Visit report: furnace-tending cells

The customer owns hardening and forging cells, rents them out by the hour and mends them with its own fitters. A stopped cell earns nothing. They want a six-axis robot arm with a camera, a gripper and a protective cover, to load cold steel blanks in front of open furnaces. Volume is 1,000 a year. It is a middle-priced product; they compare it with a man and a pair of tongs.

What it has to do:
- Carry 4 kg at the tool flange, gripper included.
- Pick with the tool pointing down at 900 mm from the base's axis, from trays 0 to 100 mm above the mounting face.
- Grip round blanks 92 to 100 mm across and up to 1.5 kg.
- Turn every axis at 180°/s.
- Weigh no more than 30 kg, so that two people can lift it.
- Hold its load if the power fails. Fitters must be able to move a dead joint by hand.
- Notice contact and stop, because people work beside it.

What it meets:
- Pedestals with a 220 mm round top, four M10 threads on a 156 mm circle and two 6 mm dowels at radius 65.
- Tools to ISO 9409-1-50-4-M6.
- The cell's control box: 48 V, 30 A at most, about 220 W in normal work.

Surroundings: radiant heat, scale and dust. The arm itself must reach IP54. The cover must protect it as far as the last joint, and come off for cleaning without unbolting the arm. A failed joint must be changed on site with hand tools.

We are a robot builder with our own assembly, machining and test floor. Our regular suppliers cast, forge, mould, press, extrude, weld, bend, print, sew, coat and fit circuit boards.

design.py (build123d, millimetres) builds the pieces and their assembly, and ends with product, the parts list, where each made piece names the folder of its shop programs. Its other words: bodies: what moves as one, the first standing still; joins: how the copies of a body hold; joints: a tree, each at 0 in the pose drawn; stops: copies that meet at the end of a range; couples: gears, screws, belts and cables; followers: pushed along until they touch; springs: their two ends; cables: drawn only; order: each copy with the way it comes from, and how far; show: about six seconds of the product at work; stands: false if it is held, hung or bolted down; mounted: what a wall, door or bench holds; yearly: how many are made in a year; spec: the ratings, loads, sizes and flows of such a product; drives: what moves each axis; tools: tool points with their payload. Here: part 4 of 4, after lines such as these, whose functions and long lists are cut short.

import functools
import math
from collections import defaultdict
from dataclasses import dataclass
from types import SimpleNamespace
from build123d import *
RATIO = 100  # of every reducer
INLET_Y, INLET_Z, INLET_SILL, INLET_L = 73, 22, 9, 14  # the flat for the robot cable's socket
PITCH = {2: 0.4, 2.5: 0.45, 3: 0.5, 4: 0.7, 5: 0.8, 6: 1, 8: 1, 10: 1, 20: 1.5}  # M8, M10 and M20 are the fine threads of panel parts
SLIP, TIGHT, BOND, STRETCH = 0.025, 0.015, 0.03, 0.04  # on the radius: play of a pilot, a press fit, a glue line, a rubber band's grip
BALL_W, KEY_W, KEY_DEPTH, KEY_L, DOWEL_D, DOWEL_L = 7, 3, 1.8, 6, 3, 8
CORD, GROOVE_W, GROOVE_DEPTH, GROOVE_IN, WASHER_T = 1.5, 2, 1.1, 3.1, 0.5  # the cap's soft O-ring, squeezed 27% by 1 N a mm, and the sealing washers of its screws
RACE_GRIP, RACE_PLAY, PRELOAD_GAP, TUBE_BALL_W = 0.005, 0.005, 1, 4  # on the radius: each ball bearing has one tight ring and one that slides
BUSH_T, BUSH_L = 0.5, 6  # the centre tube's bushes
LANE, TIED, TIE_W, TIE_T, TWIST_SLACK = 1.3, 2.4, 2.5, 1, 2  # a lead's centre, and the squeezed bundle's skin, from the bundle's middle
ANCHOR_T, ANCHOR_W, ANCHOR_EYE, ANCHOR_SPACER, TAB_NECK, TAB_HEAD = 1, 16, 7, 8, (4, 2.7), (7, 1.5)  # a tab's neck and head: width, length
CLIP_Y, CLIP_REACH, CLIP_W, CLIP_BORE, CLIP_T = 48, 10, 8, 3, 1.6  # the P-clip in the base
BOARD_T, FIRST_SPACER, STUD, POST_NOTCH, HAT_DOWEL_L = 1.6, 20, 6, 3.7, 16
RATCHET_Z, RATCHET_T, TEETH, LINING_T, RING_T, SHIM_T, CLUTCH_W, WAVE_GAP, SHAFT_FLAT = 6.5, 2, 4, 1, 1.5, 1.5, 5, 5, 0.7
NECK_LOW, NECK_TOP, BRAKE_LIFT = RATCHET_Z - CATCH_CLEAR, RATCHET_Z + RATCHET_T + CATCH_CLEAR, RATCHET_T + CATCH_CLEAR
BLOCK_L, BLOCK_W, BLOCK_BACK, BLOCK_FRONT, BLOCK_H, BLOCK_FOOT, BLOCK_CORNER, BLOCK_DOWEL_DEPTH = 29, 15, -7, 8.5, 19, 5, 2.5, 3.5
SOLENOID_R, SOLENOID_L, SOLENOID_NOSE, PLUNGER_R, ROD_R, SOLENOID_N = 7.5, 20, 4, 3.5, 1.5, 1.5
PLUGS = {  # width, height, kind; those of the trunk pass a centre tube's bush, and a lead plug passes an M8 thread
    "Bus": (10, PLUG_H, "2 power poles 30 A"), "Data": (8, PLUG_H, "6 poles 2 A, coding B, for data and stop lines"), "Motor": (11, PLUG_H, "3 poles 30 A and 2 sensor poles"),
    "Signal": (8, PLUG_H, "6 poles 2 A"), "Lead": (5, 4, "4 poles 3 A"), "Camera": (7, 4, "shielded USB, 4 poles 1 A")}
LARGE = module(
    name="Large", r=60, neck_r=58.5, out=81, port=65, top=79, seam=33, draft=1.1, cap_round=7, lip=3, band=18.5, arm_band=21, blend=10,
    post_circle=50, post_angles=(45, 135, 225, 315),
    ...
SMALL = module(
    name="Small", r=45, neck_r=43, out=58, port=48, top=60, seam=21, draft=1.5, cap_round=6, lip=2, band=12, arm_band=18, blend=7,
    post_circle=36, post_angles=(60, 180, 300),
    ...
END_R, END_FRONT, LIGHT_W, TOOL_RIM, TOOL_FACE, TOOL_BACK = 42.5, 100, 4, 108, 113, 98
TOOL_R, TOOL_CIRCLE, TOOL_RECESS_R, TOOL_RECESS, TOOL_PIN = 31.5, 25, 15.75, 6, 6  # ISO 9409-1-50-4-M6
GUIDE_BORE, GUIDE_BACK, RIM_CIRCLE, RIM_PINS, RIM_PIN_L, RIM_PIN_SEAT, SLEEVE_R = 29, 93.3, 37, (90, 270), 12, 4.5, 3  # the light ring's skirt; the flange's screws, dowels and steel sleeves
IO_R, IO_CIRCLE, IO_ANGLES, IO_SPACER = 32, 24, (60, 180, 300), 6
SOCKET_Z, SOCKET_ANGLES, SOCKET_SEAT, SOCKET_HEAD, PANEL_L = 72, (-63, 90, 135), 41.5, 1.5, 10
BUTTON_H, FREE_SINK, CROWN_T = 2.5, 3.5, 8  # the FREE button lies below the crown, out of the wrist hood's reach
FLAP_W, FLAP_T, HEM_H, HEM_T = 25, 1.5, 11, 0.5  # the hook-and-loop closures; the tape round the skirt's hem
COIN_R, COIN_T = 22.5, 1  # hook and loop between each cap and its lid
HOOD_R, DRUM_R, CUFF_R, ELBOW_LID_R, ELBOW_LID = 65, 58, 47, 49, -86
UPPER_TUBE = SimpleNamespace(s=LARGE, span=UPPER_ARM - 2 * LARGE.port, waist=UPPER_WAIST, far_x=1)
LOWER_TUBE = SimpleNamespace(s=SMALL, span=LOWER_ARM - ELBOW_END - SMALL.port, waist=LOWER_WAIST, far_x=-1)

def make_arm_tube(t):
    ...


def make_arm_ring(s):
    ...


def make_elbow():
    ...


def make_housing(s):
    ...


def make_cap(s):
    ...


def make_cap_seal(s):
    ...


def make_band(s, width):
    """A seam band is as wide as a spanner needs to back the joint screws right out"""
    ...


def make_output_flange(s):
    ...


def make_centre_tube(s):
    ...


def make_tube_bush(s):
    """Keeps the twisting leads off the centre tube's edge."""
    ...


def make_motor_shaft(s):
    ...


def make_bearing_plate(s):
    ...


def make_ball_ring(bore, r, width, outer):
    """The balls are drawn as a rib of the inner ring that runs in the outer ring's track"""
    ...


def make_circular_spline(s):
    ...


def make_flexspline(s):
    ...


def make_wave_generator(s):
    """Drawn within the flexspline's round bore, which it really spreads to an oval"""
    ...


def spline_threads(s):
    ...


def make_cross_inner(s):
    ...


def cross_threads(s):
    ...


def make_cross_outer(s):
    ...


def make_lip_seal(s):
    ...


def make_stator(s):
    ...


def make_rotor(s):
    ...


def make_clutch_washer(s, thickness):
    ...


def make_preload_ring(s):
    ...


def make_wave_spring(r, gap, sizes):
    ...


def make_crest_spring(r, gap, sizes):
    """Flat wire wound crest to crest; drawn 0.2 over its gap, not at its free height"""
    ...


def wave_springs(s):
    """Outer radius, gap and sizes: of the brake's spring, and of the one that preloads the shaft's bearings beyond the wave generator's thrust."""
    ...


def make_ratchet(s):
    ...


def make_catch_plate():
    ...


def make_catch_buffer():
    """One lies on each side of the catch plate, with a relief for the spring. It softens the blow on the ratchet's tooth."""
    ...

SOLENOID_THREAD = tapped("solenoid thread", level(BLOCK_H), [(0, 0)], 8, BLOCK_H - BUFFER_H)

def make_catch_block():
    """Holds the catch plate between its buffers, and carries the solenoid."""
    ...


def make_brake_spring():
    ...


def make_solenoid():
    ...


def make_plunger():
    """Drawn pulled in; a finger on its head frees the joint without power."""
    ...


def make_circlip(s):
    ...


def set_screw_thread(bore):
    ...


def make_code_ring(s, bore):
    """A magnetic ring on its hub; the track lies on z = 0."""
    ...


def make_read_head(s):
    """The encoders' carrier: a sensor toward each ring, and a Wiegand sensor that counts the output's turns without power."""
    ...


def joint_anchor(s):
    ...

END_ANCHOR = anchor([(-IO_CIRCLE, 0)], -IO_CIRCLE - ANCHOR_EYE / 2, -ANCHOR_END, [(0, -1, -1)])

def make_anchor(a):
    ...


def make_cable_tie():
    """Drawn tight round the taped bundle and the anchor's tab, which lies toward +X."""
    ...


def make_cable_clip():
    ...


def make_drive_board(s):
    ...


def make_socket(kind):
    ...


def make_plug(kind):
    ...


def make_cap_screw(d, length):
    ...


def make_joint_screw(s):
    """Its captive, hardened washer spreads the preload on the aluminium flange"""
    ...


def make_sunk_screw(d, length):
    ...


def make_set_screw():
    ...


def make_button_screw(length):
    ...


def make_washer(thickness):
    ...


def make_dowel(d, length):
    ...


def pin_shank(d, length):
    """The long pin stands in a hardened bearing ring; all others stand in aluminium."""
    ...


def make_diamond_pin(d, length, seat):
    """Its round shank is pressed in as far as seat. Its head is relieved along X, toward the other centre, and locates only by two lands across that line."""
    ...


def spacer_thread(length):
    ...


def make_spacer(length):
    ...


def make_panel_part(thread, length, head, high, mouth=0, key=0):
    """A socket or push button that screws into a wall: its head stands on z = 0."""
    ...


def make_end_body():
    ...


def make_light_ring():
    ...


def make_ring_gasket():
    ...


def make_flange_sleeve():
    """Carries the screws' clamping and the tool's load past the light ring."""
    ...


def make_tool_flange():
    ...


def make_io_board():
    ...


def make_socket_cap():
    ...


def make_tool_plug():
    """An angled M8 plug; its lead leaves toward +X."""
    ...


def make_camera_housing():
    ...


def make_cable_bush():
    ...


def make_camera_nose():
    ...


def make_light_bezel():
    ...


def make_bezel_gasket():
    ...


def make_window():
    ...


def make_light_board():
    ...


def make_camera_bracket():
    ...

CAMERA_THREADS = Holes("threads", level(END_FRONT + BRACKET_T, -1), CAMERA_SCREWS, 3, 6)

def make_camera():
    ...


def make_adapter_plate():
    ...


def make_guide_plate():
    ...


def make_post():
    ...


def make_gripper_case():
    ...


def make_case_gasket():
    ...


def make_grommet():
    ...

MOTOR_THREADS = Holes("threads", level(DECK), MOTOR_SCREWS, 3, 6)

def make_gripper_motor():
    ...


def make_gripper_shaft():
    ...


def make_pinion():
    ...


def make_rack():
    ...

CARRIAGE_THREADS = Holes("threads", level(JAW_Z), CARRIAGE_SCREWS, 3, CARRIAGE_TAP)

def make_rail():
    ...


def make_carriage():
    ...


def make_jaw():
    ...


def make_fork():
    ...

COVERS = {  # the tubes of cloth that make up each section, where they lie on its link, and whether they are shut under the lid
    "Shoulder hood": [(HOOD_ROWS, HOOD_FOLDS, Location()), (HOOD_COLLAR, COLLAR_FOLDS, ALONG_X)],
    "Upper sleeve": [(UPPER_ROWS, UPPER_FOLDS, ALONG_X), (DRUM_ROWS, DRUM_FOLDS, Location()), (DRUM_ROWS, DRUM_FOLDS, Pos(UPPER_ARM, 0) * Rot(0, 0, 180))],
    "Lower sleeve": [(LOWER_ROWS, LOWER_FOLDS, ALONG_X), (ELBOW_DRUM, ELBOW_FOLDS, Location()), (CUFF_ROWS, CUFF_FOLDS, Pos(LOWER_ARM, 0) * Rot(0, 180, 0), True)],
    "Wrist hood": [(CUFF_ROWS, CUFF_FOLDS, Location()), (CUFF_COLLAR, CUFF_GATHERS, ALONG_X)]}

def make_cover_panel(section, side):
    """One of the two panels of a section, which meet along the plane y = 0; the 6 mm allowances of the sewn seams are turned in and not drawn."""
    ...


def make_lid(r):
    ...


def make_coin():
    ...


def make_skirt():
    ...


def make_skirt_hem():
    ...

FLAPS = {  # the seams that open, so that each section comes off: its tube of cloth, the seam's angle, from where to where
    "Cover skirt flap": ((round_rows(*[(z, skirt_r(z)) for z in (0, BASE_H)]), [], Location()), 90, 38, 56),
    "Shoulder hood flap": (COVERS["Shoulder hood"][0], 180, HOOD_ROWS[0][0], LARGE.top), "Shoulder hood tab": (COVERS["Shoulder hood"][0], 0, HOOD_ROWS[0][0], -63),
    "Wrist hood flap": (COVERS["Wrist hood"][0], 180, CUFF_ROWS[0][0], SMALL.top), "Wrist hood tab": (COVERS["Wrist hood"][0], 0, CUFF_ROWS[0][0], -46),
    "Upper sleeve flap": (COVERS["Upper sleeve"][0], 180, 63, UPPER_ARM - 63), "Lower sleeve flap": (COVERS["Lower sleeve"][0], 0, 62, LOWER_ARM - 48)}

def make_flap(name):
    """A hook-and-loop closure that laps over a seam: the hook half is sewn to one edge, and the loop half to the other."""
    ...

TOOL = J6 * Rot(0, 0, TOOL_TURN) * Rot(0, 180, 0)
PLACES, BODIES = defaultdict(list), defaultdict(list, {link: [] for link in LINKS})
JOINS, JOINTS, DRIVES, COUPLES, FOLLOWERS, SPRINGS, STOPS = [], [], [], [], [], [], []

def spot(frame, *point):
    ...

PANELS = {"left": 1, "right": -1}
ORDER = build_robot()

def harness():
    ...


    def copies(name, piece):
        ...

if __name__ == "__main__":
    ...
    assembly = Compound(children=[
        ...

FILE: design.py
        *copies("Large flexspline", make_flexspline(LARGE)),  # Large flexspline
        *copies("Large bearing plate", make_bearing_plate(LARGE)),  # Large bearing plate
        *copies("Large motor rotor", make_rotor(LARGE)),  # Large motor rotor
        *copies("Large housing", make_housing(LARGE)),  # Large housing
        *copies("Large motor stator", make_stator(LARGE)),  # Large motor stator
        *copies("Large friction disc", make_clutch_washer(LARGE, LINING_T)),  # Large friction disc
        *copies("Large clutch shim", make_clutch_washer(LARGE, SHIM_T)),  # Large clutch shim
        *copies("Large wave spring", make_crest_spring(*wave_springs(LARGE)["wave spring"])),  # Large wave spring
        *copies("Large bearing spring", make_wave_spring(*wave_springs(LARGE)["bearing spring"])),  # Large bearing spring
        *copies("Large preload ring", make_preload_ring(LARGE)),  # Large preload ring
        *copies("Brake spring", make_brake_spring()),  # Brake spring
        *copies("Catch plate", make_catch_plate()),  # Catch plate
        *copies("Catch buffer", make_catch_buffer()),  # Catch buffer
        *copies("Catch block", make_catch_block()),  # Catch block
        *copies("Brake solenoid", make_solenoid()),  # Brake solenoid
        *copies("Solenoid plunger", make_plunger()),  # Solenoid plunger
        *copies("Screw M2x4", make_cap_screw(2, 4)),  # Screw M2x4
        *copies("Spacer M3x60", make_spacer(LARGE.post)),  # Spacer M3x60
        *copies("Spacer M3x45", make_spacer(SMALL.post)),  # Spacer M3x45
        *copies("Set screw M3x4", make_set_screw()),  # Set screw M3x4
        *copies("Large brake ratchet", make_ratchet(LARGE)),  # Large brake ratchet
        *copies("Circlip 32", make_circlip(LARGE)),  # Circlip 32
        *copies("Large motor encoder ring", make_code_ring(LARGE, LARGE.tail_r + RACE_PLAY)),  # Large motor encoder ring
        *copies("Large encoder read head", make_read_head(LARGE)),  # Large encoder read head
        *copies("Cable clip", make_cable_clip()),  # Cable clip
        *copies("Cable tie", make_cable_tie()),  # Cable tie
        *copies("End lead anchor", make_anchor(END_ANCHOR)),  # End lead anchor
        *copies("Spacer M3x8", make_spacer(ANCHOR_SPACER)),  # Spacer M3x8
        *copies("Packing washer", make_washer(ANCHOR_T)),  # Packing washer
        *copies("Spacer M3x20", make_spacer(20)),  # Spacer M3x20
        *copies("Large output encoder ring", make_code_ring(LARGE, LARGE.tube_seat)),  # Large output encoder ring
        *copies("Large lead anchor", make_anchor(joint_anchor(LARGE))),  # Large lead anchor
        *copies("Large drive board", make_drive_board(LARGE)),  # Large drive board
        *copies("Bus socket", make_socket("Bus")),  # Bus socket
        *copies("Bus plug", make_plug("Bus")),  # Bus plug
        *copies("Motor socket", make_socket("Motor")),  # Motor socket
        *copies("Motor plug", make_plug("Motor")),  # Motor plug
        *copies("Signal socket", make_socket("Signal")),  # Signal socket
        *copies("Signal plug", make_plug("Signal")),  # Signal plug
        *copies("Data socket", make_socket("Data")),  # Data socket
        *copies("Data plug", make_plug("Data")),  # Data plug
        *copies("Lead socket", make_socket("Lead")),  # Lead socket
        *copies("Lead plug", make_plug("Lead")),  # Lead plug
        *copies("Camera socket", make_socket("Camera")),  # Camera socket
        *copies("Camera plug", make_plug("Camera")),  # Camera plug
        *copies("Large arm ring", make_arm_ring(LARGE)),  # Large arm ring
        *copies("Upper arm", make_arm_tube(UPPER_TUBE)),  # Upper arm
        *copies("Screw M6x16", make_cap_screw(6, 16)),  # Screw M6x16
        *copies("Large arm band", make_band(LARGE, LARGE.arm_band)),  # Large arm band
        *copies("Elbow bend", make_elbow()),  # Elbow bend
        *copies("Lower arm", make_arm_tube(LOWER_TUBE)),  # Lower arm
        *copies("Screw M5x12", make_cap_screw(5, 12)),  # Screw M5x12
        *copies("Small arm band", make_band(SMALL, SMALL.arm_band)),  # Small arm band
        *copies("End module body", make_end_body()),  # End module body
        *copies("Small output flange", make_output_flange(SMALL)),  # Small output flange
        *copies("Joint screw M3x14", make_joint_screw(SMALL)),  # Joint screw M3x14
        *copies("Small seam band", make_band(SMALL, SMALL.band)),  # Small seam band
        *copies("Small centre tube", make_centre_tube(SMALL)),  # Small centre tube
        *copies("Small tube bush", make_tube_bush(SMALL)),  # Small tube bush
        *copies("Small circular spline", make_circular_spline(SMALL)),  # Small circular spline
        *copies("Small output bearing inner ring", make_cross_inner(SMALL)),  # Small output bearing inner ring
        *copies("Small output bearing outer ring", make_cross_outer(SMALL)),  # Small output bearing outer ring
        *copies("Small output bearing seal", make_lip_seal(SMALL)),  # Small output bearing seal
        *copies("Screw M3x25", make_cap_screw(3, 25)),  # Screw M3x25
        *copies("Small motor shaft", make_motor_shaft(SMALL)),  # Small motor shaft
        *copies("Small wave generator", make_wave_generator(SMALL)),  # Small wave generator
        *copies("Bearing 6805 inner ring", make_ball_ring(SMALL.journal_r, SMALL.ball_r, BALL_W, outer=False)),  # Bearing 6805 inner ring
        *copies("Bearing 6702 inner ring", make_ball_ring(SMALL.tube_seat, SMALL.tube_ball_r, TUBE_BALL_W, outer=False)),  # Bearing 6702 inner ring
        *copies("Bearing 6805 outer ring", make_ball_ring(SMALL.journal_r, SMALL.ball_r, BALL_W, outer=True)),  # Bearing 6805 outer ring
        *copies("Bearing 6702 outer ring", make_ball_ring(SMALL.tube_seat, SMALL.tube_ball_r, TUBE_BALL_W, outer=True)),  # Bearing 6702 outer ring
        *copies("Small flexspline", make_flexspline(SMALL)),  # Small flexspline
        *copies("Small bearing plate", make_bearing_plate(SMALL)),  # Small bearing plate
        *copies("Small motor rotor", make_rotor(SMALL)),  # Small motor rotor
        *copies("Small housing", make_housing(SMALL)),  # Small housing
        *copies("Small motor stator", make_stator(SMALL)),  # Small motor stator
        *copies("Small friction disc", make_clutch_washer(SMALL, LINING_T)),  # Small friction disc
        *copies("Small clutch shim", make_clutch_washer(SMALL, SHIM_T)),  # Small clutch shim
        *copies("Small wave spring", make_crest_spring(*wave_springs(SMALL)["wave spring"])),  # Small wave spring
        *copies("Small bearing spring", make_wave_spring(*wave_springs(SMALL)["bearing spring"])),  # Small bearing spring
        *copies("Small preload ring", make_preload_ring(SMALL)),  # Small preload ring
        *copies("Small brake ratchet", make_ratchet(SMALL)),  # Small brake ratchet
        *copies("Circlip 24", make_circlip(SMALL)),  # Circlip 24
        *copies("Small motor encoder ring", make_code_ring(SMALL, SMALL.tail_r + RACE_PLAY)),  # Small motor encoder ring
        *copies("Small encoder read head", make_read_head(SMALL)),  # Small encoder read head
        *copies("Spacer M3x10", make_spacer(10)),  # Spacer M3x10
        *copies("Small output encoder ring", make_code_ring(SMALL, SMALL.tube_seat)),  # Small output encoder ring
        *copies("Small lead anchor", make_anchor(joint_anchor(SMALL))),  # Small lead anchor
        *copies("Small drive board", make_drive_board(SMALL)),  # Small drive board
        *copies("Small arm ring", make_arm_ring(SMALL)),  # Small arm ring
        *copies("Large cap O-ring", make_cap_seal(LARGE)),  # Large cap O-ring

        *copies("Large cap", make_cap(LARGE)),  # Large cap
        *copies("Sealing washer", make_washer(WASHER_T)),  # Sealing washer
        *copies("Button screw M3x6", make_button_screw(6)),  # Button screw M3x6
        *copies("Hook and loop coin", make_coin()),  # Hook and loop coin
        *copies("Small cap O-ring", make_cap_seal(SMALL)),  # Small cap O-ring
        *copies("Small cap", make_cap(SMALL)),  # Small cap
        *copies("Cover skirt", make_skirt()),  # Cover skirt
        *copies("Skirt hem", make_skirt_hem()),  # Skirt hem
        *copies("Cover skirt flap", make_flap("Cover skirt flap")),  # Cover skirt flap
        *copies("Shoulder hood flap", make_flap("Shoulder hood flap")),  # Shoulder hood flap
        *copies("Shoulder hood tab", make_flap("Shoulder hood tab")),  # Shoulder hood tab
        *copies("Wrist hood flap", make_flap("Wrist hood flap")),  # Wrist hood flap
        *copies("Wrist hood tab", make_flap("Wrist hood tab")),  # Wrist hood tab
        *copies("Upper sleeve flap", make_flap("Upper sleeve flap")),  # Upper sleeve flap
        *copies("Lower sleeve flap", make_flap("Lower sleeve flap")),  # Lower sleeve flap
        *copies("Shoulder hood left", make_cover_panel("Shoulder hood", 1)),  # Shoulder hood left
        *copies("Shoulder hood right", make_cover_panel("Shoulder hood", -1)),  # Shoulder hood right
        *copies("Hood lid", make_lid(HOOD_R)),  # Hood lid
        *copies("Wrist hood left", make_cover_panel("Wrist hood", 1)),  # Wrist hood left
        *copies("Wrist hood right", make_cover_panel("Wrist hood", -1)),  # Wrist hood right
        *copies("Wrist lid", make_lid(CUFF_R)),  # Wrist lid
        *copies("Lower sleeve left", make_cover_panel("Lower sleeve", 1)),  # Lower sleeve left
        *copies("Lower sleeve right", make_cover_panel("Lower sleeve", -1)),  # Lower sleeve right
        *copies("Elbow lid", make_lid(ELBOW_LID_R)),  # Elbow lid
        *copies("Upper sleeve left", make_cover_panel("Upper sleeve", 1)),  # Upper sleeve left
        *copies("Upper sleeve right", make_cover_panel("Upper sleeve", -1)),  # Upper sleeve right
        *copies("Drum lid", make_lid(DRUM_R)),  # Drum lid
        *copies("Tool socket", make_panel_part(8, PANEL_L, 13, SOCKET_HEAD, mouth=6)),  # Tool socket
        *copies("Socket cap", make_socket_cap()),  # Socket cap
        *copies("Tool plug", make_tool_plug()),  # Tool plug
        *copies("Camera housing", make_camera_housing()),  # Camera housing
        *copies("Cable bush", make_cable_bush()),  # Cable bush
        *copies("Teach button", make_panel_part(10, PANEL_L, 13, BUTTON_H, key=8)),  # Teach button
        *copies("Camera", make_camera()),  # Camera
        *copies("Camera bracket", make_camera_bracket()),  # Camera bracket
        *copies("Camera nose", make_camera_nose()),  # Camera nose
        *copies("Screw M3x10", make_cap_screw(3, 10)),  # Screw M3x10
        *copies("Light board", make_light_board()),  # Light board
        *copies("Bezel gasket", make_bezel_gasket()),  # Bezel gasket
        *copies("Light bezel", make_light_bezel()),  # Light bezel
        *copies("Camera window", make_window()),  # Camera window
        *copies("Screw M2x10", make_cap_screw(2, 10)),  # Screw M2x10
        *copies("Dowel 3x12", make_dowel(DOWEL_D, RIM_PIN_L)),  # Dowel 3x12
        *copies("Diamond pin 3x12", make_diamond_pin(DOWEL_D, RIM_PIN_L, RIM_PIN_SEAT)),  # Diamond pin 3x12
        *copies("Ring gasket", make_ring_gasket()),  # Ring gasket
        *copies("Light ring", make_light_ring()),  # Light ring
        *copies("Flange sleeve", make_flange_sleeve()),  # Flange sleeve
        *copies("Tool flange", make_tool_flange()),  # Tool flange
        *copies("Spacer M3x6", make_spacer(IO_SPACER)),  # Spacer M3x6
        *copies("IO board", make_io_board()),  # IO board
        *copies("Sunk screw M3x16", make_sunk_screw(3, 16)),  # Sunk screw M3x16
        *copies("Diamond pin 6x10", make_diamond_pin(TOOL_PIN, 10, TOOL_PIN)),  # Diamond pin 6x10
        *copies("Adapter plate", make_adapter_plate()),  # Adapter plate
        *copies("Gripper post", make_post()),  # Gripper post
        *copies("Sunk screw M4x16", make_sunk_screw(4, 16)),  # Sunk screw M4x16
        *copies("Screw M6x12", make_cap_screw(6, 12)),  # Screw M6x12
        *copies("Gripper case", make_gripper_case()),  # Gripper case
        *copies("Case gasket", make_case_gasket()),  # Case gasket
        *copies("Grommet", make_grommet()),  # Grommet
        *copies("Guide plate", make_guide_plate()),  # Guide plate
        *copies("Gripper motor", make_gripper_motor()),  # Gripper motor
        *copies("Gripper motor shaft", make_gripper_shaft()),  # Gripper motor shaft
        *copies("Gripper motor plug", make_plug("Lead")),  # Gripper motor plug
        *copies("Sunk screw M3x8", make_sunk_screw(3, 8)),  # Sunk screw M3x8
        *copies("Gripper pinion", make_pinion()),  # Gripper pinion
        *copies("Guide rail", make_rail()),  # Guide rail
        *copies("Guide carriage", make_carriage()),  # Guide carriage
        *copies("Gripper rack", make_rack()),  # Gripper rack
        *copies("Gripper jaw", make_jaw()),  # Gripper jaw
        *copies("Screw M3x8", make_cap_screw(3, 8)),  # Screw M3x8
        *copies("Gripper fork", make_fork()),  # Gripper fork
        *copies("Button screw M3x12", make_button_screw(12)),  # Button screw M3x12
        *copies("Button screw M3x8", make_button_screw(8)),  # Button screw M3x8
    ])


def made(name, material, finish, **more):
    return {name: {"folder": name.lower().replace(" ", "_"), "material": material, "finish": finish, **more}}


def bought(name, what, finish=None, material=None, grams=None, **more):
    return {name: {"bought": what, **({"finish": finish, "material": material, "grams": grams} if finish else {}), **more}}


def female(holes):
    return [{"male": False, "d": holes.d, "pitch": PITCH[holes.d], "from": spot(holes.face.location, x, y, 0), "to": spot(holes.face.location, x, y, -holes.depth)} for x, y in holes.spots]


def male(d, length, start=0):
    return [{"male": True, "d": d, "pitch": PITCH[d], "from": [0, 0, start], "to": [0, 0, start - length]}]


ALLOY, FOIL = "aluminium 6061-T6", "chrome"
CATALOGUE_GRAMS = {  # large, small
    "circular spline": (240, 88), "flexspline": (112, 54), "wave generator": (125, 38), "inner ring": (365, 165), "outer ring": (470, 200), "stator": (710, 165), "rotor": (230, 43), "read head": (28, 16), "code ring": (21, 15),
    "joint screw": (4.5, 1.1)}


def module_pieces(s):
    n, grams = s.name, {name: pair[s is SMALL] for name, pair in CATALOGUE_GRAMS.items()}
    reducer = f"strain wave reducer, hat-type component set of the high-torque series, size {s.size}, {RATIO}:1"
    cross = f"sealed crossed roller bearing {2 * s.cross_in:g} x {2 * s.cross_r} x {s.cross_w}"
    motor = f"frameless brushless servo motor 48 V {s.watts} W, {s.motor_nm} N m, {2 * s.stator_r} mm, with winding thermistor"
    ball = f"sealed ball bearing {s.ball_name}-2RS C3"
    washer = f"{2 * s.tail_r} x {2 * (s.tail_r + CLUTCH_W)}"
    tube_ball = f"shielded thin ball bearing {s.tube_ball_name}-ZZ C3"
    return {
        **made(f"{n} housing", ALLOY, "dark grey paint"), **made(f"{n} cap", "PC-ABS", "dark grey plastic"),
        **made(f"{n} output flange", ALLOY, "aluminium"), **made(f"{n} bearing plate", ALLOY, "aluminium"), **made(f"{n} arm ring", ALLOY, "aluminium"),
        **made(f"{n} motor shaft", "alloy steel 42CrMo4", "steel"), **made(f"{n} centre tube", "stainless steel 304", "stainless steel"),
        **made(f"{n} seam band", "rubber NBR", "black rubber"), **made(f"{n} arm band", "rubber NBR", "black rubber"),
        **made(f"{n} lead anchor", "stainless steel 304", "stainless steel"), **made(f"{n} preload ring", "spring steel", "steel"),
        **made(f"{n} brake ratchet", "steel C45", "steel"), **made(f"{n} drive board", "FR4", "green"),
        **bought(f"Joint screw M{s.screw}x{s.screw_l}", f"hexagon head screw M{s.screw}x{s.screw_l} 10.9 with captive hardened washer {s.washer_d} x {s.washer_t}, ISO 10644, with locking coat",
                 "zinc steel", "steel", grams["joint screw"], threads=male(s.screw, s.shank_l)),
        **bought(f"{n} friction disc", f"ground organic friction lining for torque limiters, {washer} x {LINING_T}, friction 0.35", "brown plastic", "phenolic laminate", round(0.06 * s.tail_r, 1)),
        **bought(f"{n} clutch shim", f"shim rings {washer}, a pack of 0.1 to 3 mm in steps of 0.1", "steel", "steel", round(0.42 * s.tail_r, 1)),
        **bought(f"{n} circular spline", reducer, "blackened steel", "ductile iron", grams["circular spline"]),
        **bought(f"{n} flexspline", reducer, "steel", "steel", grams["flexspline"]),
        **bought(f"{n} wave generator", reducer, "steel", "steel", grams["wave generator"]),
        **bought(f"{n} output bearing inner ring", cross, "steel", "steel", grams["inner ring"], threads=female(spline_threads(s))),
        **bought(f"{n} output bearing outer ring", cross, "steel", "steel", grams["outer ring"], threads=female(cross_threads(s))),
        **bought(f"{n} output bearing seal", cross, "black rubber", "rubber NBR", 3),
        **bought(f"Bearing {s.ball_name} inner ring", ball, "steel", "steel", 10), **bought(f"Bearing {s.ball_name} outer ring", ball, "steel", "steel", 12 if s is SMALL else 19),
        **bought(f"{n} motor stator", motor, "copper", "steel", grams["stator"]), **bought(f"{n} motor rotor", motor, "blackened steel", "steel", grams["rotor"]),
        **bought(f"Bearing {s.tube_ball_name} inner ring", tube_ball, "steel", "steel", 1.5 if s is SMALL else 2.4),
        **bought(f"Bearing {s.tube_ball_name} outer ring", tube_ball, "steel", "steel", 2 if s is SMALL else 3.5),
        **{name: piece for use, (r, gap, (width, t, waves, turns, free, newtons)) in wave_springs(s).items() for name, piece in bought(
            f"{n} {use}", f"{turns}-turn wave spring washer {2 * (r - width)} x {2 * r} x {t}, {waves} waves, free height {free}, {newtons} N at {gap} mm",
            "blackened steel", "spring steel", round(0.045 * r * width * t * turns, 1), flexible=True).items()},
        **bought(f"{n} tube bush", f"flanged nylon bush {2 * s.tube_bore:g} x {BUSH_L}", "white plastic", "PA6", 0.2),
        **bought(f"Circlip {2 * s.tail_r}", f"circlip DIN 471 {2 * s.tail_r} x {s.clip_t}", "blackened steel", "spring steel", 2, flexible=True),
        **bought(f"{n} motor encoder ring", f"absolute magnetic encoder ring 17 bit, bore {2 * s.tail_r}", "blackened steel", "stainless steel", grams["code ring"], threads=female(set_screw_thread(s.tail_r))),
        **bought(f"{n} output encoder ring", f"absolute magnetic encoder ring 19 bit, bore {2 * s.tube_seat:g}", "blackened steel", "stainless steel", grams["code ring"], threads=female(set_screw_thread(s.tube_seat))),
        **bought(f"{n} encoder read head", f"dual magnetic encoder read head 5 V with Wiegand turn counter, {2 * s.reader_r:.0f} mm", "blue plastic", "FR4", grams["read head"]),
        **bought(f"{n} cap O-ring", f"O-ring {round(2.12 * (s.r - GROOVE_IN)) - 2} x {CORD} NBR 50", "black rubber", "rubber NBR", 0.4)}


def standard_pieces():
    """All screws and studs are bought with a locking coat."""
    standards = {"Screw": "ISO4762", "Sunk screw": "ISO10642", "Button screw": "ISO7380", "Set screw": "ISO4026", "Dowel": "ISO2338"}
    pieces = {}
    for name in PLACES:
        kind, _, size = name.rpartition(" ")
        if kind in standards:
            pieces |= bought(name, f"{standards[kind]} {size}")
        elif kind == "Diamond pin":
            d, length = map(int, size.split("x"))
            pieces |= bought(name, f"hardened diamond locating pin {d} x {length}, press-fit shank {pin_shank(d, length):g}, head {d - 2 * SLIP:g}", "steel", "steel", round(0.0045 * d * d * length, 1))
        elif kind == "Spacer":
            length = int(size.partition("x")[2])
            pieces |= bought(name, f"hexagon spacer, M3 stud, M3 hole, {length} long", "zinc steel", "steel", round(0.18 * length, 1), threads=male(3, STUD) + female(spacer_thread(length)))
        elif kind in PLUGS and size in ("socket", "plug"):
            what = f"keyed {'in-line' if kind == 'Camera' else 'board'} connector with plug, {PLUGS[kind][2]}"
            pieces |= bought(name, what, "yellow plastic" if kind in ("Bus", "Motor") else "white plastic", "PA6", 1 if kind in ("Bus", "Motor") else 0.3)
    return pieces


GRIPPER_MOTOR, GUIDE = "servo gear motor 24 V 15 W, 2.5 N m, with spring-applied holding brake, encoder, driver and plug, 36 mm, 100:1", "miniature linear ball guide MGW7H, 14 mm rail 100 long, two long carriages, 15.5 N m static"
SOLENOID_NAME = f"tubular push solenoid 48 V, {2 * SOLENOID_R:g} x {SOLENOID_L}, {SOLENOID_N} N over {BRAKE_LIFT} mm on a 0.3 A pulse, held at 1 W"

product = {
    "name": "Six-axis collaborative robot arm with camera, fork gripper and heat cover",
    "yearly": 1000,
    "pieces": {
        **made("Base", ALLOY, "light grey paint"), **made("Sole plate", ALLOY, "aluminium"),
        **made("Upper arm", ALLOY, "grey paint"), **made("Lower arm", ALLOY, "grey paint"), **made("Elbow bend", ALLOY, "dark grey paint"),
        **module_pieces(LARGE), **module_pieces(SMALL), **standard_pieces(),
        **made("Brake spring", "spring steel", "steel"), **made("Catch plate", "steel C45", "blackened steel"), **made("Catch buffer", "TPU", "yellow rubber"), **made("Catch block", ALLOY, "aluminium"),
        **bought("Brake solenoid", SOLENOID_NAME, "zinc steel", "steel", 20, threads=male(SOLENOID_THREAD.d, SOLENOID_NOSE, BLOCK_H)), **bought("Solenoid plunger", SOLENOID_NAME, "steel", "steel", 6),
        **bought("Sealing washer", "NYLON M3"), **bought("Packing washer", f"washer 3.2 x 7 x {ANCHOR_T}", "zinc steel", "steel", 0.2),
        **bought("Cable clip", f"nylon P-clip {2 * CLIP_BORE} mm", "black plastic", "PA6", 0.6), **bought("Cable tie", f"heat-stabilised cable tie {TIE_W} x 100", "black plastic", "PA6", 0.1, flexible=True),
        **made("End lead anchor", "stainless steel 304", "stainless steel"),
        **bought("Key 3x3x6", "parallel key DIN 6885 A 3 x 3 x 6", "steel", "steel", 0.4),
        **bought("Robot cable socket", "keyed hybrid panel socket M20, 48 V 30 A, earth, data, stop and camera poles", "nickel", "brass", 45, threads=male(20, INLET_L)),
        **made("End module body", ALLOY, "#e4e6e8 paint"), **made("Light ring", "PC", "clear"), **made("Tool flange", ALLOY, "aluminium"), **made("IO board", "FR4", "green"),
        **bought("Tool socket", "keyed panel socket M8, 24 V 1.5 A", "nickel", "brass", 4, threads=male(8, PANEL_L)),
        **bought("Socket cap", "dust cap for an M8 socket", "black plastic", "PA6", 0.4), **bought("Tool plug", "keyed push-in angled plug M8, 24 V 1.5 A", "black plastic", "PA6", 5),
        **made("Camera housing", ALLOY, "#d5d7da paint"), **made("Camera nose", "PC-ABS", "#d5d7da plastic"), **made("Light bezel", "PC-ABS", "#d5d7da plastic"),
        **made("Ring gasket", "foam", "white rubber"), **made("Bezel gasket", "foam", "grey rubber"), **made("Case gasket", "foam", "black rubber"),
        **bought("Flange sleeve", f"spacer sleeve 3.2 x {2 * SLEEVE_R} x {LIGHT_W}", "stainless steel", "stainless steel", 0.6),
        **made("Camera window", "acrylic", "clear"), **made("Light board", "FR4", "black"), **made("Camera bracket", "aluminium 5052-H32", "aluminium"),
        **bought("Camera", "USB colour camera 5 MP with autofocus lens, 5 V 1.5 W", "black plastic", "aluminium", 50, threads=female(CAMERA_THREADS)),
        **bought("Teach button", "sealed push button M10, 24 V 50 mA", "stainless steel", "stainless steel", 4, threads=male(10, PANEL_L)),
        **made("Adapter plate", ALLOY, "aluminium"), **made("Guide plate", ALLOY, "aluminium"), **made("Gripper post", "stainless steel 303", "stainless steel"),
        **made("Gripper case", "aluminium 6063-T6", "black paint"), **made("Gripper pinion", "steel C45", "blackened steel"), **made("Gripper rack", "steel C45", "blackened steel"),
        **made("Gripper jaw", ALLOY, "aluminium"), **made("Gripper fork", ALLOY, "aluminium"),
        **bought("Gripper motor", GRIPPER_MOTOR, "black paint", "steel", 250, threads=female(MOTOR_THREADS)), **bought("Gripper motor shaft", GRIPPER_MOTOR, "steel", "steel", 8),
        **bought("Gripper motor plug", GRIPPER_MOTOR, "white plastic", "PA6", 0.3),
        **bought("Guide rail", GUIDE, "blackened steel", "steel", 51), **bought("Guide carriage", GUIDE, "blackened steel", "steel", 22, threads=female(CARRIAGE_THREADS)),
        **bought("Cable bush", "nylon cable bush 12 x 11", "black plastic", "PA6", 0.4), **bought("Grommet", "cable grommet 4 x 8 x 2", "black rubber", "rubber NBR", 0.3),
        **{name: piece for section in COVERS for side in PANELS for name, piece in made(f"{section} {side}", "fabric", FOIL).items()},  # aluminised para-aramid
        **{name: piece for flap, (*_, start, end) in FLAPS.items() for name, piece in bought(
            flap, f"flame-retardant sew-on hook-and-loop tape {FLAP_W} mm with aluminised back, {end - start:g} long", FOIL, "fabric", round(0.02 * (end - start), 1)).items()},
        **bought("Skirt hem", "aluminised binding tape 12 mm", FOIL, "fabric", 3),
        **bought("Hook and loop coin", f"low hook-and-loop coin {2 * COIN_R:g} mm, self-adhesive hook and sew-on loop", "black plastic", "fabric", 0.8),
        **made("Cover skirt", "fabric", FOIL), **made("Hood lid", "fabric", FOIL), **made("Drum lid", "fabric", FOIL), **made("Wrist lid", "fabric", FOIL), **made("Elbow lid", "fabric", FOIL)},
    "bodies": BODIES, "joins": JOINS, "joints": JOINTS, "drives": DRIVES, "couples": COUPLES, "followers": FOLLOWERS, "springs": SPRINGS, "stops": STOPS,
    "tools": [{"on": "Tool flange-1", "at": spot(TOOL, 0, 0, TOOL_FACE), "payload_kg": 4}],  # the rating includes the gripper, which here counts on top of it
    # Rails. 48 V, 5 A in use and 30 A at the peak, to which the controller holds the sum of all axes: from the control box through the base's socket, whose
    #   shell earths the base, then by the red and black leads from drive board to drive board and to the IO board. The box's braking resistor stays on
    #   this rail at all times and holds it to 51 V; each drive board's suppressor holds a 5 A spike to 82 V, and its parts bear 100; the IO board's holds it to 69 V, and its parts bear 75 or more.
    #   12 V 0.3 A, 5 V and 3.3 V: made on each drive board.
    #   24 V 1.5 A, 5 V and 3.3 V: made on the IO board, behind its fuses. 5 V 0.3 A for the camera: by its own grey leads from the box.
    # Motors J1 to J6: the three-phase bridge of their own drive board, by three phase leads and the motor plug (large 23 A, small 7 A at the peak),
    #   which also brings the winding's thermistor. Brakes: three low-side switches in series on the drive board, by a two-core lead.
    # Both encoders and the turn counter: the read head's lead to the board's controller.
    # Data and two stop lines, each 48 V 5 mA: the green lead, from board to board; the data pair is terminated on the IO board.
    # Ring light, three buttons and three tool sockets: the IO board, each by its own lead. Gripper and its brake: their own driver, fed by the black lead from a tool socket.
    # The stop button is on the box's hand controller. The drives brake to rest, and after 0.5 s the box's safety relay drops both stop lines. Either line, or a pulled
    #   cable, cuts the supply of every gate driver and opens its own switch in every brake's lead, which no controller pin reaches, so that the springs set all brakes.
    #   Logic and gripper keep their power.
    "cables": harness(),
    "order": ORDER,
    "show": [
        {"move": {"J2": -38, "J3": -6, "J4": -44}, "seconds": 1.2},
        {"move": {"grip": -28}, "seconds": 0.4},
        {"move": {"J2": -15, "J3": 5, "J4": -10}, "seconds": 0.8},
        {"move": {"J1": 95, "J2": -45, "J3": 25, "J4": -20, "J5": 60, "J6": 90}, "seconds": 1.6},
        {"move": {"grip": 0}, "seconds": 0.4},
        {"move": {"J1": 0, "J2": 0, "J3": 0, "J4": 0, "J5": 0, "J6": 0}, "seconds": 1.6}],
    "stands": False, "mounted": ["Base-1", "Sole plate-1"],
    "spec": {"grams": 23900, "volts": 48, "watts": 220, "ip": 54, "mates": [["Tool flange-1", "PCD 50"], ["Base-1", "PCD 156"]]}}
